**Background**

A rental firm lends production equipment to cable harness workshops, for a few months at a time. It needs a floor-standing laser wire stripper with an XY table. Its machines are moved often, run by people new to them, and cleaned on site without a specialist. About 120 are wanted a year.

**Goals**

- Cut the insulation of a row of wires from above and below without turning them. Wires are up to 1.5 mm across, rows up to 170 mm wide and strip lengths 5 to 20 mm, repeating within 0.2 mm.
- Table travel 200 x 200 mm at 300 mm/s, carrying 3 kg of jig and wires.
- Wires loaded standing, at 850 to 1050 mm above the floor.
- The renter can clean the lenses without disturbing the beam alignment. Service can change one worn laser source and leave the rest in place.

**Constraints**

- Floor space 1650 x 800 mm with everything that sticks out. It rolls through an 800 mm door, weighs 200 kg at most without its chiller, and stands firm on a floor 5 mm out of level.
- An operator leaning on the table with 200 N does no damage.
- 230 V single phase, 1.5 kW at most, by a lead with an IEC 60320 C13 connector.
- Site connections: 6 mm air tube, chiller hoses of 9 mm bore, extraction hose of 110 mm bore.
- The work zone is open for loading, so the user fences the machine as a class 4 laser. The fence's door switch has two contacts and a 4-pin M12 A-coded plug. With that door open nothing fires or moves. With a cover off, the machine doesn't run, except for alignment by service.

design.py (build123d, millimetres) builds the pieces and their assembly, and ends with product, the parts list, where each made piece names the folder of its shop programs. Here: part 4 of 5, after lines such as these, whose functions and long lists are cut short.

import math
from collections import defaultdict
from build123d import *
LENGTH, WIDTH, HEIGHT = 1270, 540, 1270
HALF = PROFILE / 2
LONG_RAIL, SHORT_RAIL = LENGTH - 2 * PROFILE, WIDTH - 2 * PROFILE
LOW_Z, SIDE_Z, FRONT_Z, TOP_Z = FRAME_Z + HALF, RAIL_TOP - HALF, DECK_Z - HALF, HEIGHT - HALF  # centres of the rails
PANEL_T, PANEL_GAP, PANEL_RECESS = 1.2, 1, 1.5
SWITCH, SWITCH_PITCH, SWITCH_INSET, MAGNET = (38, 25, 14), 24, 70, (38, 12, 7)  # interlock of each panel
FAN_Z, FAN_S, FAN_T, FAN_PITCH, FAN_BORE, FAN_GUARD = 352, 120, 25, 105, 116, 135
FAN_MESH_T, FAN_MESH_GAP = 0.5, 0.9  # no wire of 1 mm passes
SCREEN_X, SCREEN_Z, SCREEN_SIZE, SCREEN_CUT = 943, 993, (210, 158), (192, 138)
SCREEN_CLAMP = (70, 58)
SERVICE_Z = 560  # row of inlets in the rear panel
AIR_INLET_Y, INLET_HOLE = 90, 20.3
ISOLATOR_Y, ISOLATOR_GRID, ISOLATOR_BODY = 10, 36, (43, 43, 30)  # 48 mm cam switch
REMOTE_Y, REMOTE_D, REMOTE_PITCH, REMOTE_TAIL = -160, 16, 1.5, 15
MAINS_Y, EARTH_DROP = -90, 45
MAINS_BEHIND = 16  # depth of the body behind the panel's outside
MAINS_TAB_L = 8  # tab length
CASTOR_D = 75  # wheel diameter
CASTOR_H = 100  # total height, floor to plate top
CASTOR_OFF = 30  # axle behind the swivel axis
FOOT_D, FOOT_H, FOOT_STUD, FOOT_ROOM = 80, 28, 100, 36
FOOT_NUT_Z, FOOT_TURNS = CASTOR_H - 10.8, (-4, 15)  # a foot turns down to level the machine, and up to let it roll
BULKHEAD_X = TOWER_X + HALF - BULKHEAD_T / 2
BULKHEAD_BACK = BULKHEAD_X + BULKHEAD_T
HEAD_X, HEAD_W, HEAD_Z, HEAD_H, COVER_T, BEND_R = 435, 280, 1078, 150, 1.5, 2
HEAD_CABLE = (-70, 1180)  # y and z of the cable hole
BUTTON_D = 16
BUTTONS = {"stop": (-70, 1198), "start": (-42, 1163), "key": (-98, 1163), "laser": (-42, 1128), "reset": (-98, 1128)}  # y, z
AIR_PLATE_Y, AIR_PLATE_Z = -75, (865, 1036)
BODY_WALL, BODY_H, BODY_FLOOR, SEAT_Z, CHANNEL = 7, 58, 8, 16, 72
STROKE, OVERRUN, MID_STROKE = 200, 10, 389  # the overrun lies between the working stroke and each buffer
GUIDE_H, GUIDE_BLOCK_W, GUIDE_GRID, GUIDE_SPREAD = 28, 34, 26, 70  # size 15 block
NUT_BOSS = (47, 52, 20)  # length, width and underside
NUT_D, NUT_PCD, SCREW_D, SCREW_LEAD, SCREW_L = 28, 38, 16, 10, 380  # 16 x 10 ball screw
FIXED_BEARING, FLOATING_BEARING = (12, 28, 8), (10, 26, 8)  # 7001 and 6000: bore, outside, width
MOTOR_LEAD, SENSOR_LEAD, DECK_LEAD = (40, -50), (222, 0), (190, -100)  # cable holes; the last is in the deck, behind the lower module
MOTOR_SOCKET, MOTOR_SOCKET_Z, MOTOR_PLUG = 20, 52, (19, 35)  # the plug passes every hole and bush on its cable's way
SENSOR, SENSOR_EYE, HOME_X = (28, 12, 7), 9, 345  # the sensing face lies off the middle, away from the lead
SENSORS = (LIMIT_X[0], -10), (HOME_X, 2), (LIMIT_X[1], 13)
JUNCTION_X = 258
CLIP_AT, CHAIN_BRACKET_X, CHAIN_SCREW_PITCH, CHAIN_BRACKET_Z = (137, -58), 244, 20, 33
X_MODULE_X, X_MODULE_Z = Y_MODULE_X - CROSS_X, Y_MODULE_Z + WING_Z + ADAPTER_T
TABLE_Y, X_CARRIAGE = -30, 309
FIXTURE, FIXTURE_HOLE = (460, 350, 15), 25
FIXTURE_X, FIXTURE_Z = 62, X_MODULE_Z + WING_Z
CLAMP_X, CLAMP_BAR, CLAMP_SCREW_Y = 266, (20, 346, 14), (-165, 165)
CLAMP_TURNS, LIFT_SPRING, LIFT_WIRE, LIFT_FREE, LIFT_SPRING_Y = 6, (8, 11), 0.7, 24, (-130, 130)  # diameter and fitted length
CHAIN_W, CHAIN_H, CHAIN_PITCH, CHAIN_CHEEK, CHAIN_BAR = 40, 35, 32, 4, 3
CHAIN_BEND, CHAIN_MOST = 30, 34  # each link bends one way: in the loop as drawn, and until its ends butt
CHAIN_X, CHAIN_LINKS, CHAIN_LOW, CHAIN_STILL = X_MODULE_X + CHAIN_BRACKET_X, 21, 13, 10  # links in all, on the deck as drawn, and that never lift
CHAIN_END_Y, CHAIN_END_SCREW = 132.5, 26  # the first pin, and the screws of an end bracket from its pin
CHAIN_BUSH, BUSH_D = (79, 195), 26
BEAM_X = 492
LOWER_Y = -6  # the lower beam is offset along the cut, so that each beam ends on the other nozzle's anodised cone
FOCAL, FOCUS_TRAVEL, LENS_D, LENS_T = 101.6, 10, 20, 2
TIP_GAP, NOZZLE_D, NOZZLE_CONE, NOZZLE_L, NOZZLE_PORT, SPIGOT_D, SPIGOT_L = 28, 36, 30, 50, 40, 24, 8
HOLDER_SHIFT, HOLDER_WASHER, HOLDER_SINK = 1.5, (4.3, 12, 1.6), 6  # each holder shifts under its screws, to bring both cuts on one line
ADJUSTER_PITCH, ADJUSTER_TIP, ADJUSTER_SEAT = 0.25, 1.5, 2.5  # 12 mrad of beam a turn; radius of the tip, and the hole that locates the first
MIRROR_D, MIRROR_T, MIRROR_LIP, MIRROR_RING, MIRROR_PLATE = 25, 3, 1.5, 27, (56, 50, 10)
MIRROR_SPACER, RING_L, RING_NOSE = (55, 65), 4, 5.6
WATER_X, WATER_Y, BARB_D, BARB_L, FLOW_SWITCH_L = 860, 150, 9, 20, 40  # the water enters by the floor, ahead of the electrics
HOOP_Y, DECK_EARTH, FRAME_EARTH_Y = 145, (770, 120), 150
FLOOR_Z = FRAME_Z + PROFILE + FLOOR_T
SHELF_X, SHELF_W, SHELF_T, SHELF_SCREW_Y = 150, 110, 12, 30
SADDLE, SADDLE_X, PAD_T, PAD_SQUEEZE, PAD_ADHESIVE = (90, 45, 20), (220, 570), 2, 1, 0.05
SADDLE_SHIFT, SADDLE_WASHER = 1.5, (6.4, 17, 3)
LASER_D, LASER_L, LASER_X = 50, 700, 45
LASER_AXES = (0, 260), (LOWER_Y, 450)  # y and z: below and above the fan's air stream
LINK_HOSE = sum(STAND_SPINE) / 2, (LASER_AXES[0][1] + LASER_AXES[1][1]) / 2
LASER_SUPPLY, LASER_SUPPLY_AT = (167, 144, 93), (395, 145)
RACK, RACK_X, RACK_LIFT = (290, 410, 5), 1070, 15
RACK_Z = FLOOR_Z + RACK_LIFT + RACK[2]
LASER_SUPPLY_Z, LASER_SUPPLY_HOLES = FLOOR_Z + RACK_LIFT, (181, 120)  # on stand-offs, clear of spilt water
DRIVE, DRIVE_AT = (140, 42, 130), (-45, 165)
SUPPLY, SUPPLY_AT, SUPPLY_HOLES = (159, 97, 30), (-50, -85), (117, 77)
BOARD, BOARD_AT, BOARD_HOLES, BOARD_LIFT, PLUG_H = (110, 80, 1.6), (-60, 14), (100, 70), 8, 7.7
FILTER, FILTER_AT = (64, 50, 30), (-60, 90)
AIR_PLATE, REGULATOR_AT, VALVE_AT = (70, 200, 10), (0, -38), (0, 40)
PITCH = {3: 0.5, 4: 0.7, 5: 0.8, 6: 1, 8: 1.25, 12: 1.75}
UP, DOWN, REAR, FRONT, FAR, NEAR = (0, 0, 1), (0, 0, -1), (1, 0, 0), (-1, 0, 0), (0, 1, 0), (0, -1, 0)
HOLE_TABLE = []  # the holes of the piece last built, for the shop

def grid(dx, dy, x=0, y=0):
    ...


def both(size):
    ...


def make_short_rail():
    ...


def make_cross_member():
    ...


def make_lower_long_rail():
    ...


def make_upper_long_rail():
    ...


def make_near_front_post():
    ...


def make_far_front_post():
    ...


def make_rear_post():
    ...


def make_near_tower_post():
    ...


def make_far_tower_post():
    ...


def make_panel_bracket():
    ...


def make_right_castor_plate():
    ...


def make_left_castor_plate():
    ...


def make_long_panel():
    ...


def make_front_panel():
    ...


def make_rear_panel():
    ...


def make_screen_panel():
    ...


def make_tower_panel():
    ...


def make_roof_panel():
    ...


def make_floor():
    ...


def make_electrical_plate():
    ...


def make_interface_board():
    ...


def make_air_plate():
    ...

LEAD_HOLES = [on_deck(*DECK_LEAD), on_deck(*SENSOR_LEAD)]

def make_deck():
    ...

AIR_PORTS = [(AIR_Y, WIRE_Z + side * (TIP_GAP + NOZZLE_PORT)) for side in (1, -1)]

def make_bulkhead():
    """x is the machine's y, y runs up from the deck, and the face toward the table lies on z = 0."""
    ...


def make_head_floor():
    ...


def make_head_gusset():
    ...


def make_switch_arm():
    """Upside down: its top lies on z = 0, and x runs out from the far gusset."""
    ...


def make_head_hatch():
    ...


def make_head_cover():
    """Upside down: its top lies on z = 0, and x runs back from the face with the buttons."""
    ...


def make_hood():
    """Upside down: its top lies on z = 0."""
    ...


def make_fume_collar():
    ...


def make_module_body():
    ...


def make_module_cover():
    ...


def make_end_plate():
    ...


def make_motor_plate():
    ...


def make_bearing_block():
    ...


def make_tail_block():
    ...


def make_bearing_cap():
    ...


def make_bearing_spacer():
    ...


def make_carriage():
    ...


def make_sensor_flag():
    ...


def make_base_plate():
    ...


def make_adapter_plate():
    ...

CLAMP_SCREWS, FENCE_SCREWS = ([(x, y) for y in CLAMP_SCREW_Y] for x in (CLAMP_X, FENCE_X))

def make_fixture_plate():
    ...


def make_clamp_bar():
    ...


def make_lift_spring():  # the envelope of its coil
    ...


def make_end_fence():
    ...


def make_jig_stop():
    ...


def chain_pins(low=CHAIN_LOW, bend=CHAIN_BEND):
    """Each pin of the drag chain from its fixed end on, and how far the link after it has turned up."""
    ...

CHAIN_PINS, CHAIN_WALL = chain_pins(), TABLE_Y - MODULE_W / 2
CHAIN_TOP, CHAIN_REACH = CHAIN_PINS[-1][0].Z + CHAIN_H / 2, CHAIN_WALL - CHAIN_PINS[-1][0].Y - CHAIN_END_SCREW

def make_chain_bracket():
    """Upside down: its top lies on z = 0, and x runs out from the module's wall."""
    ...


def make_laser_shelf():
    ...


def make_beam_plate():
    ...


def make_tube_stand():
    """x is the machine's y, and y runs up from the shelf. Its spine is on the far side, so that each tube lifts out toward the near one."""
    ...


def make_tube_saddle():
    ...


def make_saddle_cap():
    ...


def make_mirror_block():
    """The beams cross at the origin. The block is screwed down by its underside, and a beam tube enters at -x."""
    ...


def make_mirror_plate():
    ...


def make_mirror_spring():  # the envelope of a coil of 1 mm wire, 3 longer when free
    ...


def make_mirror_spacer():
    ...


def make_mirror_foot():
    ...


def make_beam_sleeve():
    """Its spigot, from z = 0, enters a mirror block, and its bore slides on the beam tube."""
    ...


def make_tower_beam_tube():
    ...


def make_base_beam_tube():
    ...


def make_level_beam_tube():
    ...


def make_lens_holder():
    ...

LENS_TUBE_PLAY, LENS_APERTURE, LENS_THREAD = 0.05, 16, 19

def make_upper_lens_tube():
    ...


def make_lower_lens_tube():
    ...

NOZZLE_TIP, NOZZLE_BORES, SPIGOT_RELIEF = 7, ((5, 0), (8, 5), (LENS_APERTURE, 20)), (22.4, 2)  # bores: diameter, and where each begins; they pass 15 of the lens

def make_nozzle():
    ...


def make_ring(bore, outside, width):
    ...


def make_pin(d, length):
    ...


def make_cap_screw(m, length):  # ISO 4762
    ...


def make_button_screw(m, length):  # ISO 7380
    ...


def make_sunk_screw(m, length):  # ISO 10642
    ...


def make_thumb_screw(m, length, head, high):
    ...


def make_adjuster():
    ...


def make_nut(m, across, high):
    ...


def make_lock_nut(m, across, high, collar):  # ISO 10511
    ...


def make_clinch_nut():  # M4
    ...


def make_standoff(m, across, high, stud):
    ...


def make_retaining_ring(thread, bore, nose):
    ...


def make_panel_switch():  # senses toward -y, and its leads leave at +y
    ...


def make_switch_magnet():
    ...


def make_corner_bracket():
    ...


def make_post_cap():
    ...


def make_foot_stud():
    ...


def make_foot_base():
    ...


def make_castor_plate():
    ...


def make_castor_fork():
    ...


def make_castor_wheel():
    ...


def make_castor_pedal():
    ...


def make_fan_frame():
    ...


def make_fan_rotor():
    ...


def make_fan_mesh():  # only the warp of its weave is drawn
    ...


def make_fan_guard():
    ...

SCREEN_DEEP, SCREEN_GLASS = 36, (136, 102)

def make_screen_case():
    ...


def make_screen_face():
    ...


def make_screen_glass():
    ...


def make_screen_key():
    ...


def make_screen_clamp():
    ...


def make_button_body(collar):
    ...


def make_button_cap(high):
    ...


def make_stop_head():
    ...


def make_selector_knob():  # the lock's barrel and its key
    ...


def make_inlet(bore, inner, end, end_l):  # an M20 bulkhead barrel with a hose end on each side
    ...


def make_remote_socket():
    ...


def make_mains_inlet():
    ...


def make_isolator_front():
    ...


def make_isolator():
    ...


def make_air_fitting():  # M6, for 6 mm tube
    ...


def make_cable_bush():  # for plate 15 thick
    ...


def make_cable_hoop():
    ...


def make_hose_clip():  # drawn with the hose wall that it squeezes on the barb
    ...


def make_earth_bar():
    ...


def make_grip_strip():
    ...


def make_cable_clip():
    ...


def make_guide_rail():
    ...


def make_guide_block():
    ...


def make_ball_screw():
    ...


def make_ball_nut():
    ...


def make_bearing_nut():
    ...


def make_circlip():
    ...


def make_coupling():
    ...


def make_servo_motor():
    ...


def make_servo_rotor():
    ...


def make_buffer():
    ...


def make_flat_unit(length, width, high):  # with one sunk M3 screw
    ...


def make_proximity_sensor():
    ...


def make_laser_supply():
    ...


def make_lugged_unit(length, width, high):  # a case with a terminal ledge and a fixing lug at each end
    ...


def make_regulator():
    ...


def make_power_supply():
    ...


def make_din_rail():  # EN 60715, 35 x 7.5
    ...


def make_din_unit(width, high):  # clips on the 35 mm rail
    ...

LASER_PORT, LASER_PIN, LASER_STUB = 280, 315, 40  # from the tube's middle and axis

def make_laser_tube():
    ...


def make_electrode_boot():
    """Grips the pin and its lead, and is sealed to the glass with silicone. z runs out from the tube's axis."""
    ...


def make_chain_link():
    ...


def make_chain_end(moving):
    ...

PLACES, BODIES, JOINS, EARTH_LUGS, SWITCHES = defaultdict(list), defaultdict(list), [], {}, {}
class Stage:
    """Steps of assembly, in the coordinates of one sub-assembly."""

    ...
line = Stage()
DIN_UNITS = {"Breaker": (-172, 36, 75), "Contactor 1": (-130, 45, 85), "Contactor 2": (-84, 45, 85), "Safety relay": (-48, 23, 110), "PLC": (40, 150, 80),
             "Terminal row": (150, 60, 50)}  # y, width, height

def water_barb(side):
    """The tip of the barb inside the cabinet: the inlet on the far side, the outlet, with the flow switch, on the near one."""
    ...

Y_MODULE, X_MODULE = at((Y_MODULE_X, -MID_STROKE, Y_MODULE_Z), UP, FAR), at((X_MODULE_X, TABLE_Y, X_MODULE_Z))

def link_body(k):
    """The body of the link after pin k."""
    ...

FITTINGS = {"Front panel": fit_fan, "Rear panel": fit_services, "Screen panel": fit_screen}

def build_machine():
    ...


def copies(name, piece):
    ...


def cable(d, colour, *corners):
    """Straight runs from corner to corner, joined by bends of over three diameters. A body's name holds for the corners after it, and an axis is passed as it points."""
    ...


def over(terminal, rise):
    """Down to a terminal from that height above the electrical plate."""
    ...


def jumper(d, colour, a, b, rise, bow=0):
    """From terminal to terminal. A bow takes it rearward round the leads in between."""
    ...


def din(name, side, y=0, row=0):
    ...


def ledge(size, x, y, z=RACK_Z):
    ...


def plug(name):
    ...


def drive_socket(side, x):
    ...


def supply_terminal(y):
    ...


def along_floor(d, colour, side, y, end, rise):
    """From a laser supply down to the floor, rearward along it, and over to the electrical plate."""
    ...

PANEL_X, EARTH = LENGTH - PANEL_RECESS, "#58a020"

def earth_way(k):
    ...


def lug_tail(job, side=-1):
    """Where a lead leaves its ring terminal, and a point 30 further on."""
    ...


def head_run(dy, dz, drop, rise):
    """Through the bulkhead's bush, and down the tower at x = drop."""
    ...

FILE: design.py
def earth_wiring():
    """The inlet's earth goes to the stud beside it, and from there to the bar. Each part that the bar serves has its own lead."""
    tab, (stud, near) = (PANEL_X - MAINS_BEHIND - MAINS_TAB_L, MAINS_Y, SERVICE_Z + 2), lug_tail("rear", 1)
    yield cable(3, EARTH, tab, (near.X - 6, *tab[1:]), near - Vector(6, 0, 0), stud)
    detours = {"near supply": [(920, -85, 220)], "shelf": [(740, -66, 215), (912, -66, 230)], "head cover": [(700, 40, 1200), (670, 40, 1200), *head_run(-5, 0, 884, 360)],
               "near": [(930, -150, 570)], "near tower": [], "roof": [], "rear tower": [], "rear": [(1225, MAINS_Y, 466)], "deck": [(800, 110, 680)], "frame": [],
               "bulkhead": [], "far tower": [], "far": [], "front": [(35, 180, 640), (860, 180, 640)], "far supply": [(900, 85, 220)]}
    for k, (job, detour) in enumerate(detours.items(), 1):
        corners = [*lug_tail(job, 1 if "supply" in job else -1), *map(Vector, detour)]
        yield cable(3, EARTH, *corners, *over(earth_way(k), corners[-1].Z - RACK_Z))
    yield cable(3, EARTH, *over(earth_way(16), 48)[::-1], (1105, 135, RACK_Z + 48), *over(din("Terminal row", -1, -26), 48))
    for side, k in ((-1, 0), (1, 19)):
        yield jumper(3, EARTH, earth_way(k), drive_socket(side, -55), 145)


def mains_wiring():
    filter_x, filter_y, tab_x = RACK_X + FILTER_AT[0], FILTER_AT[1], PANEL_X - MAINS_BEHIND - MAINS_TAB_L
    poles, (near, far) = PANEL_X - 24, [ISOLATOR_Y + y for y in both(ISOLATOR_BODY[1])]
    for colour, y, x, z in (("brown", MAINS_Y + 7, 1222, SERVICE_Z - 10), ("blue", MAINS_Y - 7, 1212, SERVICE_Z + 10)):
        yield cable(3, colour, (tab_x, y, SERVICE_Z - 2), (x, y, SERVICE_Z - 2), (x, near - 35, z), (poles, near - 18, z), (poles, near, z))
    yield cable(7, "black", (poles, far, SERVICE_Z), (poles, far + 28, SERVICE_Z), (1150, far + 28, SERVICE_Z), (1150, far + 28, RACK_Z + 290), *over(din("Breaker", 1), 290))
    yield jumper(7, "black", din("Breaker", -1), (filter_x - 22, filter_y, RACK_Z + FILTER[2]), 170)
    yield jumper(7, "black", ledge(FILTER, filter_x, filter_y), din("Terminal row", -1, -20), 70)
    yield jumper(7, "black", din("Terminal row", 1, -20), din("Contactor 2", 1, -14), 150, 30)
    yield jumper(7, "black", din("Contactor 2", -1, -14), din("Contactor 1", 1, -14), 100)
    yield jumper(6, "black", din("Terminal row", -1, -8), supply_terminal(36), 100)
    for side in (-1, 1):
        yield jumper(6, "black", din("Contactor 1", -1, 16 * side), ledge(DRIVE, RACK_X + DRIVE_AT[0], side * DRIVE_AT[1]), 155)
        yield along_floor(7, "black", side, 195, din("Contactor 1", -1, 5 * side), 215)


def control_wiring():
    yield jumper(4, "red", supply_terminal(-10), din("Terminal row", -1, 6), 115)
    yield jumper(4, "red", din("Terminal row", 1, 6), din("PLC", 1, 55), 85, 14)
    yield jumper(4, "red", din("Terminal row", 1, 18), din("Safety relay", 1, 8, 1), 122, 14)
    yield jumper(4, "red", din("Terminal row", -1, 16), plug("supply"), 85)
    yield jumper(5, "grey", din("PLC", -1, -35), plug("plc"), 130)
    for side, laser, axis in ((-1, "laser 1", -55), (1, "laser 2", 55)):
        yield jumper(5, "grey", din("PLC", -1, axis), drive_socket(side, 30), 185)
        yield along_floor(4, "grey", side, 180, plug(laser), 200)
    fan = (PANEL_RECESS + PANEL_T + FAN_MESH_T + FAN_T, FAN_S / 2 - 3, FAN_Z + 30)
    edge, low = SHORT_RAIL / 2 - 4, FLOOR_Z + 1.5
    yield cable(3, "black", fan, (60, *fan[1:]), (60, edge, fan[2]), (60, edge, low), (1115, edge, low), (1115, edge, RACK_Z + 70), *over(din("Terminal row", -1, 25), 70))
    switch = (WATER_X + 9.5, -WATER_Y, FLOOR_Z + 35)
    yield cable(3, "grey", switch, (890, *switch[1:]), (890, -WATER_Y, RACK_Z + 65), *over(plug("flow"), 65))
    x, z = BULKHEAD_BACK + 30, sum(AIR_PLATE_Z) / 2 + VALVE_AT[1] + 12
    for colour, pin in (("red", -1.9), ("black", 1.9)):
        y, end = AIR_PLATE_Y - pin, Vector(plug("valve")) + Vector(pin, 0, 0)
        yield cable(2, colour, (x, y, z), (x, y, z + 25), (860, y, z + 25), (860, y, RACK_Z + 265), *over(tuple(end), 265))
    screen = (SCREEN_X, SCREEN_DEEP + PANEL_RECESS - WIDTH / 2, SCREEN_Z - 40)
    yield cable(6, "grey", screen, (SCREEN_X, -200, screen[2]), (SCREEN_X, -200, RACK_Z + 302), (1060, -190, RACK_Z + 302), *over(din("PLC", 1, -55), 302))
    for k, (job, (y, z)) in enumerate(BUTTONS.items()):
        run = head_run(0, 8 - 4 * k, 920 - 6 * k, 340 - 5 * k)
        slack = [(x, side, run[0][2]) for x, side in ((590, HEAD_CABLE[0]), (610, 75), (660, 75))]  # lets the cover be lifted off and set down
        end = din("Safety relay", -1, 8 - 4 * k, -1) if job in ("stop", "key", "reset") else din("PLC", 1, 10 * k - 40)
        yield cable(3.5, "grey", (HEAD_X + 32, y, z), (HEAD_X + 50, y, z), *slack, *run, *over(end, 340 - 5 * k))
    (y, z), run = BUTTONS["key"], head_run(-5, -6, 878, 315)[1:]  # the key's third pole tells the PLC its position
    slack = [(x, side, run[0][2]) for x, side in ((596, run[0][1]), (616, 68), (654, 68), (684, run[0][1]))]
    yield cable(3, "grey", (HEAD_X + 32, y - 4, z), (HEAD_X + 50, y - 4, z), *slack, *run, *over(din("PLC", 1, -20), 315))


def switch_lead(job, side):
    """Where a lead leaves an interlock switch, and a point 25 further on."""
    return [SWITCHES[job].point((6 * side, SWITCH[1] / 2 + out, SWITCH[2] / 2)) for out in (0, 25)]


def safety_wiring():
    """Both channels run through all nine interlock switches and the remote interlock socket in series. The relay serves both contactors, both drives, the fire signals and the PLC."""
    hoop_y, hoop_z = HOOP_Y + 62, SIDE_Z - HALF - SWITCH[2] / 2
    loop = {"hatch": [(680, 60, 1212), *head_run(5, 4, 800, 1000)[:2]], "near tower": [], "roof": [], "rear tower": [], "far tower": [], "far": [(690, hoop_y, hoop_z)],
            "front": [(90, 120, 650)], "near": [(160, 10 - hoop_y, 655), (690, -hoop_y, hoop_z), (1100, -hoop_y, hoop_z)], "rear": []}
    for (job, detour), after in zip(loop.items(), list(loop)[1:]):
        yield cable(3, "yellow", *switch_lead(job, 1), *detour, *switch_lead(after, -1)[::-1])
    yield cable(3, "yellow", *switch_lead("hatch", -1), (675, 55, 1200), *head_run(5, -4, 876, 310), *over(din("Safety relay", -1, -4, 1), 310))
    last = switch_lead("rear", 1)
    yield cable(3, "yellow", *last, (*last[1][:2], RACK_Z + 200), *over(din("Safety relay", 1, 0, -1), 200))
    remote = [(x, REMOTE_Y, z) for x, z in ((PANEL_X - REMOTE_TAIL, SERVICE_Z), (1215, SERVICE_Z), (1215, RACK_Z + 180))]
    yield cable(3, "yellow", *remote, *over(din("Safety relay", 1, 0, 1), 180))
    yield jumper(4, "grey", din("Safety relay", 1, -8, 1), din("Contactor 2", 1, 0, 1), 108)
    yield jumper(4, "grey", din("Safety relay", 1, -8, -1), din("Contactor 1", 1, 12, -1), 118)
    yield jumper(3, "grey", din("Safety relay", 1, 8, -1), din("PLC", 1, -45, -1), 108)
    yield jumper(3, "grey", din("Safety relay", -1, 0, 1), plug("permit"), 108)
    for side in (-1, 1):
        yield jumper(3, "grey", din("Safety relay", -1, 8 * side, 1), drive_socket(side, 45), 143)


def axis_wiring():
    lower, upper = Stage(Y_MODULE), Stage(X_MODULE)
    under, lead_z = SIDE_Z - 50, BODY_FLOOR + 5
    motor_hole, sensor_hole = LEAD_HOLES
    (plug_x, plug_y), plug_l, slit = MOTOR_LEAD, MOTOR_SOCKET / 2 + MOTOR_PLUG[1], BODY_H + 6.5
    way_out = [(plug_x + plug_l, plug_y, MOTOR_SOCKET_Z), (95, plug_y, MOTOR_SOCKET_Z), (115, plug_y, slit), (140, plug_y, slit), (*DECK_LEAD, slit)]  # by the slit under the cover
    yield cable(9, "black", *map(lower.point, way_out), (*motor_hole, under),
                *over(drive_socket(-1, 0), under - RACK_Z))
    yield cable(4, "black", lower.point((JUNCTION_X - 15, 0, lead_z)), lower.point((*SENSOR_LEAD, lead_z)), (*sensor_hole, under - 12),
                *over(drive_socket(-1, -25), under - 12 - RACK_Z))
    for module, body in ((lower, "frame"), (upper, "saddle")):
        for x, y in SENSORS:
            yield cable(2.5, "black", body, module.point((x - SENSOR[0] / 2, y, lead_z - 1.5)), module.point((JUNCTION_X + 15, y, lead_z - 1.5)))

    def carried(x):
        """Up into the drag chain, round its loop, and down through the deck."""
        run = [(x, CHAIN_WALL - 16, CHAIN_PINS[-1][0].Z)]
        for k in (*range(CHAIN_LINKS - 1, CHAIN_STILL - 2, -1), 0):
            pin, way, _ = CHAIN_PINS[k]
            run += [link_body(k), Axis(pin + way * CHAIN_PITCH / 2 + Vector(x - CHAIN_X, 0, 0), -way)]
        return *run, (x, CHAIN_BUSH[1], CHAIN_PINS[0][0].Z), (x, CHAIN_BUSH[1], under)

    x, riser, sag = CHAIN_BUSH[0] - 1, CHAIN_WALL - 16, X_MODULE_Z - 27
    out, clip = upper.point((*MOTOR_LEAD, MOTOR_SOCKET_Z - plug_l)), upper.point((CLIP_AT[0], CLIP_AT[1] - 15, -7))
    yield cable(9, "black", "saddle", out, (*out[:2], sag - 7), (clip[0] - 25, *clip[1:]), (clip[0] + 25, *clip[1:]), (x - 45, riser, sag), (x, riser, sag), *carried(x),
                *over(drive_socket(1, 0), under - RACK_Z))
    x, hole = CHAIN_BUSH[0] + 6.5, upper.point((*SENSOR_LEAD, lead_z))
    yield cable(4, "black", "saddle", upper.point((JUNCTION_X - 15, 0, lead_z)), hole, (*hole[:2], sag + 9), (x, riser, sag + 9), *carried(x)[:-1], (x, CHAIN_BUSH[1], under + 10),
                *over(drive_socket(1, 15), under + 10 - RACK_Z))
    x = CHAIN_BUSH[0] - 8
    yield cable(3, EARTH, "saddle", *lug_tail("x module"), (x, CHAIN_WALL - CHAIN_REACH, CHAIN_PINS[-1][0].Z), *carried(x)[1:-1], (x, CHAIN_BUSH[1], under - 20),
                (885, CHAIN_BUSH[1], under - 20), *over(earth_way(18), under - 20 - RACK_Z))


def laser_lines():
    middle, ((_, low), (y, high)) = LASER_X + LASER_L / 2, LASER_AXES
    anode, cathode, ahead, behind = middle - LASER_PIN, middle + LASER_PIN, middle - LASER_PORT, middle + LASER_PORT
    hv, out = LASER_SUPPLY_AT[0] - LASER_SUPPLY[0] / 2, LASER_SUPPLY_AT[1]
    yield cable(5, "red", (hv, -out, low), (anode, -out, low), (anode, -LASER_STUB, low))
    yield cable(5, "red", (hv, out, low), (170, out, low), (170, out, high + 60), (anode, -110, high + 60), (anode, -110, high), (anode, y - LASER_STUB, high))
    near, far = (ledge(LASER_SUPPLY, LASER_SUPPLY_AT[0], side, LASER_SUPPLY_Z) for side in (-95, 95))
    yield cable(3, "black", near, (*near[:2], low + 40), (cathode, -95, low + 40), (cathode, -95, low), (cathode, -LASER_STUB, low))
    yield cable(3, "black", far, (*far[:2], high + 50), (600, -95, high + 50), (cathode, -95, high), (cathode, y - LASER_STUB, high))
    inlet, outlet = (Vector(water_barb(side)) - Vector(0, 0, 12) for side in (1, -1))
    stub, lying, lane = LASER_STUB - 12, FLOOR_Z + 6, SHELF_W / 2 + 9  # the hoses are pushed 12 over their barbs
    yield cable(12, "white", inlet, (WATER_X, WATER_Y, low), (780, WATER_Y, low), (690, lane, lying), (290, lane, lying), (ahead, 84, lying), (ahead, 0, lying), (ahead, 0, low - stub))
    yield cable(12, "white", (behind, 0, low + stub), (behind, 0, LINK_HOSE[1]), (615, *LINK_HOSE), (200, *LINK_HOSE), (ahead, y, LINK_HOSE[1]), (ahead, y, high - stub))
    yield cable(12, "white", (behind, y, high + stub), (behind, y, high + 85), (behind, -WATER_Y, high + 85), (WATER_X, -WATER_Y, high + 85), outlet)


def air_lines():
    inlet, x, middle = (PANEL_X - 22, AIR_INLET_Y, SERVICE_Z), BULKHEAD_BACK + 28, sum(AIR_PLATE_Z) / 2
    regulator, valve = middle + REGULATOR_AT[1], middle + VALVE_AT[1]
    yield cable(6, "#1840d0", inlet, (900, *inlet[1:]), (900, inlet[1], 800), (x, AIR_PLATE_Y, 800), (x, AIR_PLATE_Y, regulator - 20))
    yield cable(6, "#1840d0", (x, AIR_PLATE_Y, regulator + 20), (x, AIR_PLATE_Y, valve - 12))
    outlet, nozzle = BULKHEAD_BACK + AIR_PLATE[2] + 50, BEAM_X + NOZZLE_D / 2 + 3
    for (y, z), body, offset, axis in zip(AIR_PORTS, ("upper lens", "lower lens"), (-12, 0), (0, LOWER_Y)):
        yield cable(6, "#1840d0", (outlet, AIR_PLATE_Y + offset, valve), (outlet + 22, AIR_PLATE_Y + offset, valve), (outlet + 22, y, z), (BULKHEAD_BACK + 4, y, z))
        yield cable(6, "#1840d0", (BULKHEAD_X - 4, y, z), (BULKHEAD_X - 40, y, z), (BULKHEAD_X - 130, y / 2, z + 12), body, (nozzle + 35, axis, z), (nozzle, axis, z))


def harness():
    return [*mains_wiring(), *earth_wiring(), *control_wiring(), *safety_wiring(), *axis_wiring(), *laser_lines(), *air_lines()]


# ---- What each piece is ----

ALUMINIUM, EXTRUDED = "aluminium 6061-T6", "aluminium 6063-T6"
BLUE, PALE, SILVER, BLACK = "#0a1aa8 paint", "#dde0d8 paint", "anodised aluminium", "black anodised aluminium"


def made(material, finish, *names):
    return {name: {"folder": name.lower().replace(" ", "_"), "material": material, "finish": finish} for name in names}


def bought(name, material, finish, grams, *threads):
    return {"bought": name, "material": material, "finish": finish, "grams": grams, **({"threads": list(threads)} if threads else {})}


def thread(male, d, pitch, z0, z1, x=0, y=0):
    return {"male": male, "d": d, "pitch": pitch, "from": [x, y, z0], "to": [x, y, z1]}


def tap(d, point, way, depth, pitch=None):
    return {"male": False, "d": d, "pitch": pitch or PITCH.get(d, 1), "from": list(point), "to": list(Vector(point) + Vector(way) * depth)}


def planned_threads(make):
    HOLE_TABLE.clear()
    make()
    return [tap(hole["d"], p, hole["way"], hole["depth"], hole.get("pitch")) for hole in HOLE_TABLE if hole["kind"].endswith("tap") for p in hole["points"]]


def catalogue():
    castor, fan = "swivel castor with brake, 75 x 25 PU, plate 77 x 67, 75 kg", "axial fan 120 x 120 x 25, 24 V 4 W, 135 m3/h"
    guide, spindle = "profile rail and carriages 15, standard, 374 long, 11.4 kN", "ball screw and nut 16 x 10, thread 380 long, 10.8 kN"
    servo, screen = "AC servo motor 200 W, 60 flange, 0.64 N m, 3000 rpm, with 2500 line encoder and round plug", "touch screen 7 inch with function keys, 24 V 8 W"
    stop, selector = "emergency stop button 16 mm, twist release, 2 NC", "key switch 16 mm, 3 poles, 3 positions (off, run, set-up), key free at off only"
    start, reset = "push button 16 mm, raised, lit 24 V", "push button 16 mm, flush, lit 24 V"
    chain = "drag chain 35 x 40, R55, 21 links of 32, with end brackets"
    foot, angular = "machine foot M12 x 100, thick base 80, 500 kg", "angular contact ball bearing 7001, 12 x 28 x 8, matched back to back, light preload"
    switch = "mains isolator switch, cam type, 2 pole, 250 V 16 A, front 48 x 48, holes 36 x 36"
    barrel, inlet = thread(True, BUTTON_D, 1, 0, -14), thread(True, 20, 1.5, 0, -14)
    pieces = {
        **made(EXTRUDED, SILVER, "Short rail", "Cross member", "Lower long rail", "Upper long rail", "Near front post", "Far front post", "Rear post", "Near tower post",
               "Far tower post", "Panel bracket", "Module body", "Module cover"),
        **made(ALUMINIUM, SILVER, "Right castor plate", "Left castor plate", "Deck", "Head floor", "Head gusset", "End plate", "Motor plate", "Bearing block", "Tail block",
               "Carriage", "Base plate", "Adapter plate", "Fixture plate", "Air plate", "Lens holder", "Upper lens tube",
               "Lower lens tube", "Nozzle"),
        **made(ALUMINIUM, "aluminium", "Laser shelf", "Beam plate", "Tube stand", "Tube saddle", "Saddle cap", "Mirror foot"),  # bare, so that the shelf's lead earths them all
        **made(ALUMINIUM, BLACK, "Mirror block", "Mirror plate", "Mirror spacer", "Tower beam tube", "Base beam tube", "Level beam tube", "Beam sleeve"),
        **made(ALUMINIUM, PALE, "Bulkhead"),
        **made("steel DC01", BLUE, "Long panel", "Front panel", "Rear panel", "Screen panel", "Tower panel", "Roof panel", "Hood", "Fume collar"),
        **made("steel DC01", PALE, "Head cover", "Head hatch"),
        **made("steel DC01", "zinc steel", "Chain bracket", "Bearing cap", "Sensor flag", "Switch arm"),
        **made("galvanised steel DX51D", "zinc steel", "Floor"),
        **made("aluminium 5052-H32", "aluminium", "Electrical plate"),
        **made("stainless steel 304", "stainless steel", "Clamp bar", "End fence", "Jig stop", "Mirror spring", "Lift spring"),
        **made("steel C45", "blackened steel", "Bearing spacer"),
        **made("FR4", "green", "Interface board"),
        **{name: {"bought": f"ISO4762 {name.split()[-1]}", "finish": "zinc steel"} for name in PLACES if name.startswith("Cap screw")},
        **{name: {"bought": f"ISO7380 {name.split()[-1]}", "finish": "zinc steel"} for name in PLACES if name.startswith("Button screw")},
        **{name: {"bought": f"ISO4032 {name.split()[-1]}"} for name in PLACES if name.startswith("Nut")},
        **{name: {"bought": f"ISO2338 {name.split()[-1]}"} for name in PLACES if name.startswith("Dowel")},
        "Black screw M4x40": {"bought": "ISO7380 M4x40", "finish": "blackened steel"},
        "Sunk screw M3x10": {"bought": "ISO10642 M3x10"},
        **{name: {"bought": f"ISO10511 {name.split()[-1]}"} for name in PLACES if name.startswith("Lock nut")},
        "Clinch nut": {"bought": "CLINCH M4"},
        "Earth stud": {"bought": "STUD M4x12", "finish": BLUE},  # pressed in before its panel is coated
        "Head earth stud": {"bought": "STUD M4x12", "finish": PALE},
        **{f"Large washer M{m}": bought(f"thick large washer DIN 7349, M{m}", "steel", "zinc steel", grams) for m, grams in ((4, 1.2), (6, 4.6))},
        "Frame connector": bought("standard connector plate for profile 50, slot 8, M8, with two anti-twist lugs", "steel", "zinc steel", 18),
        "Slot washer": bought("clamping plate for profile, slot 8, 30 long, hole 8.4", "steel", "zinc steel", 9),
        "Slot nut M4": bought("T-slot nut for profile, slot 8, M4, steel", "steel", "zinc steel", 14, thread(False, 4, 0.7, 1.2, -6.4)),
        "Panel switch": bought("coded magnetic safety switch, 2 NO, 24 V", "PBT", "red plastic", 20),
        "Switch magnet": bought("coded actuator magnet, self-adhesive", "PBT", "red plastic", 8),
        "Slot nut": bought("T-slot nut for profile, slot 8, M6, steel", "steel", "zinc steel", 13, thread(False, 6, 1, 1.2, -6.4)),
        "Corner bracket": bought("die-cast corner bracket 40 x 40 for slotted profile", "aluminium", "aluminium", 35),
        "Black post cap": bought("end cap for profile 50 x 50, black", "PA6", "black plastic", 9),
        "Grey post cap": bought("end cap for profile 50 x 50, grey", "PA6", "light grey plastic", 9),
        "Foot stud": bought(foot, "steel", "zinc steel", 110, thread(True, 12, 1.75, FOOT_H, FOOT_H + FOOT_STUD)),
        "Foot base": bought(foot, "PA6", "black plastic", 50),
        "Castor plate": bought(castor, "zinc steel", "zinc steel", 153),
        "Castor fork": bought(castor, "zinc steel", "zinc steel", 232),
        "Castor wheel": {**bought(castor, "rubber", "#4a0f16 plastic", 87), "inside": "#b8a898 plastic"},
        "Castor pedal": bought(castor, "zinc steel", "zinc steel", 39),
        "Fan frame": bought(fan, "PBT", "black plastic", 100),
        "Fan rotor": bought(fan, "PBT", "black plastic", 70),
        "Fan guard": bought("fan filter guard 120", "ABS", "black plastic", 60),
        "Fan mesh": bought("woven stainless filter mesh 120 x 120, 0.9 mm openings", "stainless steel", "stainless steel", 15),
        "Screen case": bought(screen, "ABS", "#7884a8 plastic", 650, *[thread(False, 4, 0.7, -SCREEN_DEEP, 10 - SCREEN_DEEP, *p) for p in grid(2 * SCREEN_CLAMP[0], 2 * SCREEN_CLAMP[1])]),
        "Screen face": bought(screen, "PET", "#222c58 plastic", 20),
        "Screen glass": bought(screen, "glass", "#9892a4 plastic", 20),
        "Screen key": bought(screen, "PET", "#626488 plastic", 0.2),
        "Screen clamp": bought("panel clamp for touch screen", "zinc", "zinc steel", 25),
        "Stop button": bought(stop, "PA6", "chrome", 12, barrel),
        "Stop head": bought(stop, "PA6", "#e01428 plastic", 8),
        "Selector": bought(selector, "PA6", "chrome", 12, barrel),
        "Selector knob": bought(selector, "PA6", "black plastic", 3),
        "Start button": bought(start, "PA6", "chrome", 12, barrel),
        "Start cap": bought(start, "PC", "#18c890 plastic", 2),
        "Reset button": bought(reset, "PA6", "black plastic", 12, barrel),
        "Reset cap": bought(reset, "PC", "#18c890 plastic", 1),
        "Button nut": bought("hex lock nut M16x1, 19 across flats", "brass", "nickel", 2.4, thread(False, BUTTON_D, 1, 0, 3)),
        "Water inlet": bought("bulkhead hose barbs M20, 9 mm", "brass", "brass", 60, inlet),
        "Water outlet": bought("bulkhead hose barbs M20, 9 mm, with flow switch 24 V", "brass", "brass", 100, inlet),
        "Hose clip": bought("spring band hose clip for 12 mm hose", "spring steel", "zinc steel", 1.5),
        "Air inlet": bought("bulkhead push-in union M20, 6 mm", "brass", "nickel", 50, inlet),
        "Interlock socket": bought("circular connector M12 A, 4 pins, panel, front mount, 250 V, 4 A", "brass", "nickel", 21,
                                   thread(True, REMOTE_D, REMOTE_PITCH, 0, -REMOTE_TAIL), thread(False, 12, 1, 4, -5)),
        "Socket nut": bought("hex lock nut M16x1.5, 19 across flats", "brass", "nickel", 2.8, thread(False, REMOTE_D, REMOTE_PITCH, 0, 3)),
        "Mains inlet": bought("IEC appliance inlet C14, 10 A, screwed, 4.8 mm tabs", "pa6", "black plastic", 12),
        "Isolator": bought(switch, "PA6 V0", "black plastic", 65, *[tap(4, (*p, 0), UP, 12) for p in grid(ISOLATOR_GRID, ISOLATOR_GRID)]),
        "Isolator front": bought(switch, "PA6 V0", "#c0281e plastic", 17),
        "Inlet nut": bought("hex lock nut M20x1.5, 24 across flats", "brass", "nickel", 5, thread(False, 20, 1.5, 0, 3)),
        "Air fitting": bought("push-in fitting M6, 6 mm tube, 10 bar", "PBT", "#1840d0 plastic", 5, thread(True, 6, 1, 0, -5)),
        "Air regulator": bought("miniature air regulator, 0.5 to 7 bar, 6 mm push-in ports", "aluminium", "grey", 160),
        "Air valve": bought("pneumatic solenoid valve 2/2, 24 V 3 W, two 6 mm push-in outlets", "aluminium", "grey", 110),
        "Cable bush": bought("snap bush for a 26 mm hole in 15 mm plate", "PA6", "black plastic", 3),
        "Cable hoop": bought("cable hoop for slotted profile, 56 x 48 inside", "PA6", "black plastic", 7),
        "Grip strip": bought("self-adhesive silicone foam strip 12 x 5", "foam", "light grey rubber", 4),
        "Cable clip": bought("nylon P-clip 10", "PA6", "white plastic", 1),
        "Chain link": bought(chain, "PA6", "#0c0c18 plastic", 13),
        "Chain fixed end": bought(chain, "PA6", "#0c0c18 plastic", 14),
        "Chain moving end": bought(chain, "PA6", "#0c0c18 plastic", 16, *[tap(4, (CHAIN_END_SCREW, -CHAIN_H / 2, z), FAR, CHAIN_CHEEK) for z in both(CHAIN_SCREW_PITCH)]),
        "Guide rail": bought(guide, "bearing steel", "ground steel", 490),
        "Guide block": bought(guide, "bearing steel", "ground steel", 180, *[thread(False, 4, 0.7, GUIDE_H, GUIDE_H - 5, *p) for p in grid(GUIDE_GRID, GUIDE_GRID)]),
        "Ball screw": bought(spindle, "bearing steel", "bright steel", 600, thread(True, SCREW_D, SCREW_LEAD, 0, SCREW_L), thread(True, 12, 1, -36, -22)),
        "Ball nut": bought(spindle, "bearing steel", "grey steel", 241, thread(False, SCREW_D, SCREW_LEAD, -NUT_BOSS[0], 10)),
        "Fixed bearing inner": bought(angular, "bearing steel", "ground steel", 7),
        "Fixed bearing outer": bought(angular, "bearing steel", "ground steel", 15),
        "Floating bearing inner": {"bought": "BEARING 6000"},
        "Floating bearing outer": {"bought": "BEARING 6000"},
        "Bearing nut": bought("slotted bearing lock nut M12x1, with locking insert", "steel", "blackened steel", 15, thread(False, 12, 1, 0, 8)),
        "Circlip": {**bought("external circlip DIN 471, 10 x 1", "spring steel", "blackened steel", 0.4), "flexible": True},
        "Coupling": bought("disc coupling with clamp hubs, 30 x 35, bores 14 and 10, 4 N m", "aluminium", "aluminium", 55),
        "Servo motor": bought(servo, "aluminium", "black paint", 880),
        "Servo rotor": bought(servo, "steel", "bright steel", 108),
        "Servo plug": bought(servo, "PA6", "black plastic", 20),
        "Buffer": bought("urethane buffer 16 x 12, 90 Shore A, M4 stud", "rubber", "black rubber", 5, thread(True, 4, 0.7, 0, -8)),
        "Proximity sensor": bought("flat inductive proximity sensor, 24 V NPN, 4 mm", "PBT", "yellow plastic", 4),
        "Sensor junction": bought("junction block for three sensors, 24 V", "PBT", "black plastic", 12),
        "Laser tube": bought("sealed CO2 glass laser tube 40 W, 50 x 700, water cooled", "glass", "clear", 900),
        "Tube pad": bought("self-adhesive silicone foam strip 20 x 3", "foam", "black rubber", 3),
        "Electrode boot": bought("silicone insulating boot for a laser tube's electrode, 40 kV", "silicone", "white rubber", 10),
        "Laser supply": bought("CO2 laser power supply 40 W, 230 V 350 W in, 22 kV 20 mA out", "aluminium", "aluminium", 1400),
        "Mirror": bought("gold-coated silicon mirror 25 x 3", "silicon", "gold", 3.5),
        "Mirror ring": bought("optic retaining ring M27x1", "aluminium", BLACK, 2, thread(True, MIRROR_RING, 1, 1, 1 + RING_L)),
        "Lens": bought("zinc selenide lens 20, focal length 101.6", "glass", "#e0a020 plastic", 3),
        "Lens ring": bought("optic retaining ring M24x1", "aluminium", BLACK, 3, thread(True, SPIGOT_D, 1, RING_NOSE, RING_NOSE + RING_L)),
        "Adjuster": bought("fine adjusting screw M4x0.25, 20 long, knurled brass, hard round tip", "brass", "brass", 5, thread(True, 4, ADJUSTER_PITCH, 0, -20)),
        "Adjuster nut": bought("knurled brass lock nut M4x0.25", "brass", "brass", 1.3, thread(False, 4, ADJUSTER_PITCH, 0, 3)),
        "Focus lock": bought("knurled thumb screw M5x25", "stainless steel", "stainless steel", 14, thread(True, 5, 0.8, 0, -25)),
        "Jig screw": bought("knurled thumb screw M5x12", "stainless steel", "stainless steel", 8, thread(True, 5, 0.8, 0, -12)),
        "Clamp screw": bought("knurled thumb screw M5x20", "stainless steel", "stainless steel", 14, thread(True, 5, 0.8, 0, -20)),
        "Sleeve screw": bought("knurled thumb screw M4x10", "brass", "brass", 5, thread(True, 4, 0.7, 0, -10)),
        "Standoff M4": bought("hexagon standoff M4 x 15, male and female", "brass", "nickel", 5, thread(True, 4, 0.7, 0, -6), thread(False, 4, 0.7, RACK_LIFT, 1.5)),
        "Standoff M3": bought("hexagon standoff M3 x 8, male and female", "brass", "nickel", 2, thread(True, 3, 0.5, 0, -6), thread(False, 3, 0.5, BOARD_LIFT, 1.5)),
        **{f"Toothed washer M{m}": bought(f"toothed lock washer DIN 6798 A, M{m}", "spring steel", "zinc steel", grams) for m, grams in ((4, 0.14), (6, 0.25))},
        **{f"Earth lug M{m}": bought(f"ring terminal M{m}, protective earth", "copper", "tin", grams) for m, grams in ((4, 0.9), (6, 1.5))},
        "Earth bar": bought("brass earth bar, 20 ways", "brass", "brass", 115),
        "Power supply": bought("enclosed power supply 24 V 150 W, 6.5 A, 159 x 97 x 30", "aluminium", "aluminium", 480, *[thread(False, 3, 0.5, 0, 4, *p) for p in grid(*SUPPLY_HOLES)]),
        "Mains filter": bought("mains filter 250 V 10 A", "steel", "tin", 200),
        "Servo drive": bought("AC servo drive 200 W, 230 V, 1.6 A rated, 4.8 A peak, with safe torque off and limit inputs", "PC-ABS V0", "dark grey plastic", 800),
        "DIN rail": bought("top-hat rail 35 x 7.5, 390 long", "steel", "zinc steel", 130),
        "Breaker": bought("circuit breaker with residual-current trip (RCBO), 230 V 10 A, 30 mA", "PA6 V0", "white plastic", 200),
        "Contactor": bought("contactor 3 pole 12 A with mirror contact, coil 24 V", "PA6 V0", "grey plastic", 350),
        "Safety relay": bought("two-channel safety relay 24 V, monitored manual reset, 4 NO and 1 signal output", "PA6 V0", "yellow plastic", 180),
        "PLC": bought("PLC 24 V, 16 inputs, 16 sourcing transistor outputs, two pulse axes and two PWM outputs", "PC-ABS V0", "light grey plastic", 550),
        "Terminal row": bought("row of ten DIN rail terminals, 24 A", "PA6 V0", "grey plastic", 100),
    }
    for name in ("Upper lens tube", "Lower lens tube"):
        pieces[name]["threads"] = [thread(False, SPIGOT_D, 1, 0, LENS_THREAD)]
    pieces["Nozzle"]["threads"] = [thread(True, SPIGOT_D, 1, NOZZLE_L + SPIGOT_RELIEF[1], NOZZLE_L + SPIGOT_L)]
    for name, make in (("Mirror plate", make_mirror_plate), ("Laser shelf", make_laser_shelf), ("Right castor plate", make_right_castor_plate),
                       ("Left castor plate", make_left_castor_plate), ("Fixture plate", make_fixture_plate)):
        pieces[name]["threads"] = planned_threads(make)
    return pieces


def stroke(drawn):
    return [MID_STROKE + end - drawn for end in both(STROKE + 2 * OVERRUN)]


def castor_joints():
    for n, fork in enumerate(map(Stage, PLACES["Castor fork"]), 1):
        yield {"name": f"swivel {n}", "type": "hinge", "on": "frame", "moves": f"fork {n}", "at": fork.point((0, 0, 0)), "axis": UP}
        yield {"name": f"roll {n}", "type": "hinge", "on": f"fork {n}", "moves": f"wheel {n}", "at": fork.point((-CASTOR_OFF, 0, CASTOR_D / 2 - CASTOR_H)), "axis": FAR}
        yield {"name": f"brake {n}", "type": "hinge", "on": f"fork {n}", "moves": f"pedal {n}", "at": fork.point((-45, 0, -19.75)), "axis": NEAR, "range": [0, 15]}


def chain_joints():
    for k in range(CHAIN_STILL, CHAIN_LINKS - 1):
        bent = CHAIN_PINS[k][2] - CHAIN_PINS[k - 1][2]
        yield {"name": f"chain {k + 1}", "type": "hinge", "on": link_body(k - 1), "moves": link_body(k), "at": list(CHAIN_PINS[k][0]), "axis": FRONT,
               "range": [-bent, CHAIN_MOST - bent], "limp": True}


def chain_pose(y):
    """The chain's hinges with the saddle at y: its loop rolls half as far. Two hinges in the loop are left to follow."""
    low, bend, floor, end = CHAIN_LOW, CHAIN_BEND, CHAIN_PINS[0][0].Z, CHAIN_PINS[-1][0]
    for _ in range(12):
        pins = chain_pins(low, bend)
        low += (pins[-1][0].Y - end.Y - y) / (2 * CHAIN_PITCH)
        bend *= (pins[-1][0].Z - floor) / (end.Z - floor)
    turns = [new[2] - drawn[2] for new, drawn in zip(pins, CHAIN_PINS)]
    return {f"chain {k + 1}": round(turns[k] - turns[k - 1], 2) for k in range(CHAIN_STILL, CHAIN_LINKS - 1) if k - CHAIN_LOW not in (1, 3)}


def table_move(start, end, seconds):
    count = math.ceil(2 * abs(end[1] - start[1]) / CHAIN_PITCH)
    for k in range(1, count + 1):
        x, y = (round(a + (b - a) * k / count, 1) for a, b in zip(start, end))
        yield {"move": {"x": x, "y": y, **chain_pose(y)}, "seconds": round(seconds / count, 3), "steady": True}


def on_fixture(x, y, z=0):
    return [FIXTURE_X + x, TABLE_Y + y, FIXTURE_Z + FIXTURE[2] + z]


CLAMP_LIFT, CLAMP_SLACK = round(CLAMP_TURNS * PITCH[5], 1), {f"clamp screw {n}": 360 * CLAMP_TURNS for n in (1, 2)}


def clamp_joints():
    for n, (name, point) in enumerate(zip(CLAMP_SLACK, CLAMP_SCREWS), 1):
        yield {"name": name, "type": "screw", "on": "table", "moves": name, "at": on_fixture(*point), "axis": UP, "pitch": PITCH[5], "range": [0, 360 * 17],
               "holds_by": [f"Clamp screw-{n}", "Clamp bar-1"], "comes_out": True}
    yield {"name": "clamp", "type": "slide", "on": "table", "moves": "clamp", "at": on_fixture(CLAMP_X, 0), "axis": UP, "range": [0, CLAMP_LIFT], "after": CLAMP_SLACK,
           "holds_by": ["Clamp screw-1", "Clamp bar-1"]}


def foot_joints():
    low, high = (360 * turns for turns in FOOT_TURNS)  # no stop ends the way down: the range is that with the whole thread engaged
    plates = [name for name in BODIES["frame"] if "castor plate" in name]
    for n, (foot, plate) in enumerate(zip(map(Stage, PLACES["Foot stud"]), plates), 1):
        screw = {"type": "screw", "at": foot.point((0, 0, CASTOR_H)), "axis": UP, "pitch": PITCH[12], "holds_by": [f"Nut M12-{n}", plate]}
        yield {"name": f"level {n}", "on": "frame", "moves": f"foot {n}", "range": [low, high], "after": {f"lock {n}": -high}, **screw}
        yield {"name": f"lock {n}", "on": f"foot {n}", "moves": f"foot nut {n}", "range": [round(-360 * (FOOT_NUT_Z - FOOT_H) / PITCH[12]), 0], **screw}


if __name__ == "__main__":
    build_machine()
    assembly = Compound(children=[
        *copies("Near front post", make_near_front_post()),  # Near front post
        *copies("Lower long rail", make_lower_long_rail()),  # Lower long rail
        *copies("Upper long rail", make_upper_long_rail()),  # Upper long rail
        *copies("Cap screw M8x25", make_cap_screw(8, 25)),  # Cap screw M8x25
        *copies("Rear post", make_rear_post()),  # Rear post
        *copies("Short rail", make_short_rail()),  # Short rail
        *copies("Far front post", make_far_front_post()),  # Far front post
        *copies("Black post cap", make_post_cap()),  # Black post cap
        *copies("Cross member", make_cross_member()),  # Cross member
        *copies("Corner bracket", make_corner_bracket()),  # Corner bracket
        *copies("Cap screw M6x16", make_cap_screw(6, 16)),  # Cap screw M6x16
        *copies("Right castor plate", make_right_castor_plate()),  # Right castor plate
        *copies("Cap screw M6x25", make_cap_screw(6, 25)),  # Cap screw M6x25
        *copies("Castor plate", make_castor_plate()),  # Castor plate
        *copies("Castor fork", make_castor_fork()),  # Castor fork
        *copies("Castor pedal", make_castor_pedal()),  # Castor pedal
        *copies("Castor wheel", make_castor_wheel()),  # Castor wheel
        *copies("Cap screw M8x16", make_cap_screw(8, 16)),  # Cap screw M8x16

        *copies("Foot stud", make_foot_stud()),  # Foot stud
        *copies("Foot base", make_foot_base()),  # Foot base
        *copies("Nut M12", make_nut(12, 18, 10.8)),  # Nut M12
        *copies("Left castor plate", make_left_castor_plate()),  # Left castor plate
        *copies("Floor", make_floor()),  # Floor
        *copies("Clinch nut", make_clinch_nut()),  # Clinch nut
        *copies("Water inlet", make_inlet(6, 2, BARB_D, BARB_L)),  # Water inlet
        *copies("Inlet nut", make_nut(20, 24, 3)),  # Inlet nut
        *copies("Water outlet", make_inlet(6, FLOW_SWITCH_L, BARB_D, BARB_L)),  # Water outlet
        *copies("Button screw M6x12", make_button_screw(6, 12)),  # Button screw M6x12
        *copies("Standoff M4", make_standoff(4, 7, RACK_LIFT, 6)),  # Standoff M4
        *copies("Electrical plate", make_electrical_plate()),  # Electrical plate
        *copies("Power supply", make_power_supply()),  # Power supply
        *copies("Button screw M3x8", make_button_screw(3, 8)),  # Button screw M3x8
        *copies("Standoff M3", make_standoff(3, 5.5, BOARD_LIFT, 6)),  # Standoff M3
        *copies("Interface board", make_interface_board()),  # Interface board
        *copies("Button screw M3x6", make_button_screw(3, 6)),  # Button screw M3x6
        *copies("Mains filter", make_lugged_unit(*FILTER)),  # Mains filter
        *copies("Servo drive", make_lugged_unit(*DRIVE)),  # Servo drive
        *copies("Button screw M4x8", make_button_screw(4, 8)),  # Button screw M4x8
        *copies("Earth bar", make_earth_bar()),  # Earth bar
        *copies("Button screw M4x12", make_button_screw(4, 12)),  # Button screw M4x12
        *copies("DIN rail", make_din_rail()),  # DIN rail
        *copies("Button screw M4x6", make_button_screw(4, 6)),  # Button screw M4x6
        *copies("Breaker", make_din_unit(*DIN_UNITS["Breaker"][1:])),  # Breaker
        *copies("Contactor", make_din_unit(*DIN_UNITS["Contactor 1"][1:])),  # Contactor
        *copies("Safety relay", make_din_unit(*DIN_UNITS["Safety relay"][1:])),  # Safety relay
        *copies("PLC", make_din_unit(*DIN_UNITS["PLC"][1:])),  # PLC
        *copies("Terminal row", make_din_unit(*DIN_UNITS["Terminal row"][1:])),  # Terminal row
        *copies("Toothed washer M6", make_ring(6.4, 11, 0.5)),  # Toothed washer M6
        *copies("Earth lug M6", make_ring(6.4, 16, 1)),  # Earth lug M6
        *copies("Laser supply", make_laser_supply()),  # Laser supply
        *copies("Cable hoop", make_cable_hoop()),  # Cable hoop
        *copies("Laser shelf", make_laser_shelf()),  # Laser shelf
        *copies("Beam plate", make_beam_plate()),  # Beam plate
        *copies("Cap screw M6x20", make_cap_screw(6, 20)),  # Cap screw M6x20
        *copies("Cap screw M5x20", make_cap_screw(5, 20)),  # Cap screw M5x20
        *copies("Mirror spacer", make_mirror_spacer()),  # Mirror spacer
        *copies("Mirror", make_pin(MIRROR_D, MIRROR_T)),  # Mirror
        *copies("Mirror block", make_mirror_block()),  # Mirror block
        *copies("Mirror plate", make_mirror_plate()),  # Mirror plate
        *copies("Mirror ring", make_retaining_ring(MIRROR_RING, MIRROR_D - 3, 1)),  # Mirror ring
        *copies("Adjuster nut", make_ring(4, 9, 3)),  # Adjuster nut
        *copies("Adjuster", make_adjuster()),  # Adjuster
        *copies("Mirror spring", make_mirror_spring()),  # Mirror spring
        *copies("Cap screw M4x30", make_cap_screw(4, 30)),  # Cap screw M4x30
        *copies("Mirror foot", make_mirror_foot()),  # Mirror foot
        *copies("Cap screw M5x80", make_cap_screw(5, 80)),  # Cap screw M5x80
        *copies("Beam sleeve", make_beam_sleeve()),  # Beam sleeve
        *copies("Sleeve screw", make_thumb_screw(4, 10, 12, 4)),  # Sleeve screw
        *copies("Base beam tube", make_base_beam_tube()),  # Base beam tube
        *copies("Level beam tube", make_level_beam_tube()),  # Level beam tube
        *copies("Tube stand", make_tube_stand()),  # Tube stand
        *copies("Tube saddle", make_tube_saddle()),  # Tube saddle
        *copies("Saddle cap", make_saddle_cap()),  # Saddle cap
        *copies("Laser tube", make_laser_tube()),  # Laser tube
        *copies("Tube pad", make_ring(LASER_D + 2 * PAD_ADHESIVE, LASER_D + 2 * (PAD_T + PAD_SQUEEZE), SADDLE[2])),  # Tube pad
        *copies("Large washer M6", make_ring(*SADDLE_WASHER)),  # Large washer M6
        *copies("Cap screw M6x35", make_cap_screw(6, 35)),  # Cap screw M6x35
        *copies("Electrode boot", make_electrode_boot()),  # Electrode boot
        *copies("Hose clip", make_hose_clip()),  # Hose clip
        *copies("Deck", make_deck()),  # Deck
        *copies("Cable bush", make_cable_bush()),  # Cable bush
        *copies("Toothed washer M4", make_ring(4.3, 8, 0.5)),  # Toothed washer M4
        *copies("Earth lug M4", make_ring(4.3, 12, 1)),  # Earth lug M4
        *copies("Near tower post", make_near_tower_post()),  # Near tower post
        *copies("Far tower post", make_far_tower_post()),  # Far tower post
        *copies("Bulkhead", make_bulkhead()),  # Bulkhead
        *copies("Grey post cap", make_post_cap()),  # Grey post cap
        *copies("Air plate", make_air_plate()),  # Air plate
        *copies("Air regulator", make_regulator()),  # Air regulator
        *copies("Air valve", make_lugged_unit(44, 24, 50)),  # Air valve
        *copies("Air fitting", make_air_fitting()),  # Air fitting
        *copies("Tower beam tube", make_tower_beam_tube()),  # Tower beam tube
        *copies("Base plate", make_base_plate()),  # Base plate
        *copies("Module body", make_module_body()),  # Module body
        *copies("Dowel 6x30", make_pin(6, 30)),  # Dowel 6x30
        *copies("Cap screw M6x30", make_cap_screw(6, 30)),  # Cap screw M6x30
        *copies("Proximity sensor", make_proximity_sensor()),  # Proximity sensor
        *copies("Sensor junction", make_flat_unit(30, 36, 8)),  # Sensor junction
        *copies("Cap screw M3x8", make_cap_screw(3, 8)),  # Cap screw M3x8
        *copies("Guide rail", make_guide_rail()),  # Guide rail
        *copies("Cap screw M4x20", make_cap_screw(4, 20)),  # Cap screw M4x20
        *copies("Guide block", make_guide_block()),  # Guide block
        *copies("Ball screw", make_ball_screw()),  # Ball screw
        *copies("Ball nut", make_ball_nut()),  # Ball nut
        *copies("Carriage", make_carriage()),  # Carriage
        *copies("Sensor flag", make_sensor_flag()),  # Sensor flag
        *copies("Bearing block", make_bearing_block()),  # Bearing block
        *copies("Buffer", make_buffer()),  # Buffer
        *copies("Fixed bearing inner", make_ring(FIXED_BEARING[0], 17, FIXED_BEARING[2])),  # Fixed bearing inner
        *copies("Fixed bearing outer", make_ring(17.1, *FIXED_BEARING[1:])),  # Fixed bearing outer
        *copies("Bearing cap", make_bearing_cap()),  # Bearing cap
        *copies("Cap screw M4x12", make_cap_screw(4, 12)),  # Cap screw M4x12
        *copies("Bearing spacer", make_bearing_spacer()),  # Bearing spacer
        *copies("Bearing nut", make_bearing_nut()),  # Bearing nut
        *copies("Coupling", make_coupling()),  # Coupling
        *copies("Floating bearing inner", make_ring(FLOATING_BEARING[0], 15.1, FLOATING_BEARING[2])),  # Floating bearing inner
        *copies("Floating bearing outer", make_ring(15.2, *FLOATING_BEARING[1:])),  # Floating bearing outer
        *copies("Circlip", make_circlip()),  # Circlip
        *copies("Tail block", make_tail_block()),  # Tail block
        *copies("Motor plate", make_motor_plate()),  # Motor plate
        *copies("Servo rotor", make_servo_rotor()),  # Servo rotor
        *copies("Servo motor", make_servo_motor()),  # Servo motor
        *copies("Servo plug", make_pin(*MOTOR_PLUG)),  # Servo plug
        *copies("Cap screw M5x16", make_cap_screw(5, 16)),  # Cap screw M5x16
        *copies("End plate", make_end_plate()),  # End plate
        *copies("Module cover", make_module_cover()),  # Module cover
        *copies("Adapter plate", make_adapter_plate()),  # Adapter plate
        *copies("Dowel 6x20", make_pin(6, 20)),  # Dowel 6x20
        *copies("Cable clip", make_cable_clip()),  # Cable clip
        *copies("Button screw M4x10", make_button_screw(4, 10)),  # Button screw M4x10
        *copies("Chain bracket", make_chain_bracket()),  # Chain bracket
        *copies("Chain link", make_chain_link()),  # Chain link
        *copies("Chain fixed end", make_chain_end(False)),  # Chain fixed end
        *copies("Chain moving end", make_chain_end(True)),  # Chain moving end
        *copies("Head floor", make_head_floor()),  # Head floor
        *copies("Head gusset", make_head_gusset()),  # Head gusset
        *copies("Cap screw M5x25", make_cap_screw(5, 25)),  # Cap screw M5x25
        *copies("Hood", make_hood()),  # Hood
        *copies("Fume collar", make_fume_collar()),  # Fume collar
        *copies("Lens holder", make_lens_holder()),  # Lens holder
        *copies("Cap screw M5x50", make_cap_screw(5, 50)),  # Cap screw M5x50
        *copies("Large washer M4", make_ring(*HOLDER_WASHER)),  # Large washer M4
        *copies("Cap screw M4x50", make_cap_screw(4, 50)),  # Cap screw M4x50
        *copies("Upper lens tube", make_upper_lens_tube()),  # Upper lens tube
        *copies("Lens", make_pin(LENS_D, LENS_T)),  # Lens
        *copies("Lens ring", make_retaining_ring(SPIGOT_D, LENS_APERTURE, RING_NOSE)),  # Lens ring
        *copies("Nozzle", make_nozzle()),  # Nozzle
        *copies("Focus lock", make_thumb_screw(5, 25, 16, 7)),  # Focus lock
        *copies("Lower lens tube", make_lower_lens_tube()),  # Lower lens tube
        *copies("Head cover", make_head_cover()),  # Head cover
        *copies("Head hatch", make_head_hatch()),  # Head hatch
        *copies("Switch arm", make_switch_arm()),  # Switch arm
        *copies("Head earth stud", make_pin(4, 12)),  # Head earth stud
        *copies("Panel switch", make_panel_switch()),  # Panel switch
        *copies("Switch magnet", make_switch_magnet()),  # Switch magnet
        *copies("Button screw M4x20", make_button_screw(4, 20)),  # Button screw M4x20
        *copies("Button screw M4x25", make_button_screw(4, 25)),  # Button screw M4x25
        *copies("Stop button", make_button_body(8)),  # Stop button
        *copies("Stop head", make_stop_head()),  # Stop head
        *copies("Selector", make_button_body(4)),  # Selector
        *copies("Selector knob", make_selector_knob()),  # Selector knob
        *copies("Start button", make_button_body(8)),  # Start button
        *copies("Start cap", make_button_cap(7)),  # Start cap
        *copies("Reset button", make_button_body(3)),  # Reset button
        *copies("Reset cap", make_button_cap(4)),  # Reset cap
        *copies("Button nut", make_nut(BUTTON_D, 19, 3)),  # Button nut
        *copies("Fixture plate", make_fixture_plate()),  # Fixture plate
        *copies("Grip strip", make_grip_strip()),  # Grip strip
        *copies("Clamp bar", make_clamp_bar()),  # Clamp bar
        *copies("Jig stop", make_jig_stop()),  # Jig stop
        *copies("Clamp screw", make_thumb_screw(5, 20, 16, 7)),  # Clamp screw
        *copies("Lift spring", make_lift_spring()),  # Lift spring
        *copies("End fence", make_end_fence()),  # End fence
        *copies("Jig screw", make_thumb_screw(5, 12, 12, 8)),  # Jig screw
        *copies("Panel bracket", make_panel_bracket()),  # Panel bracket
        *copies("Front panel", make_front_panel()),  # Front panel
        *copies("Earth stud", make_pin(4, 12)),  # Earth stud
        *copies("Nut M4", make_nut(4, 7, 3.2)),  # Nut M4
        *copies("Fan frame", make_fan_frame()),  # Fan frame
        *copies("Fan rotor", make_fan_rotor()),  # Fan rotor
        *copies("Fan guard", make_fan_guard()),  # Fan guard
        *copies("Fan mesh", make_fan_mesh()),  # Fan mesh
        *copies("Black screw M4x40", make_button_screw(4, 40)),  # Black screw M4x40
        *copies("Lock nut M4", make_lock_nut(4, 7, 3.2, 1.8)),  # Lock nut M4
        *copies("Button screw M5x10", make_button_screw(5, 10)),  # Button screw M5x10
        *copies("Rear panel", make_rear_panel()),  # Rear panel
        *copies("Air inlet", make_inlet(6, 2, 14, 6)),  # Air inlet
        *copies("Interlock socket", make_remote_socket()),  # Interlock socket
        *copies("Socket nut", make_nut(REMOTE_D, 19, 3)),  # Socket nut
        *copies("Isolator", make_isolator()),  # Isolator
        *copies("Isolator front", make_isolator_front()),  # Isolator front
        *copies("Button screw M4x16", make_button_screw(4, 16)),  # Button screw M4x16
        *copies("Mains inlet", make_mains_inlet()),  # Mains inlet
        *copies("Sunk screw M3x10", make_sunk_screw(3, 10)),  # Sunk screw M3x10
        *copies("Nut M3", make_nut(3, 5.5, 2.4)),  # Nut M3
        *copies("Long panel", make_long_panel()),  # Long panel
        *copies("Screen panel", make_screen_panel()),  # Screen panel
        *copies("Screen key", make_screen_key()),  # Screen key
        *copies("Screen case", make_screen_case()),  # Screen case
        *copies("Screen face", make_screen_face()),  # Screen face
        *copies("Screen glass", make_screen_glass()),  # Screen glass
        *copies("Screen clamp", make_screen_clamp()),  # Screen clamp
        *copies("Tower panel", make_tower_panel()),  # Tower panel
        *copies("Roof panel", make_roof_panel()),  # Roof panel
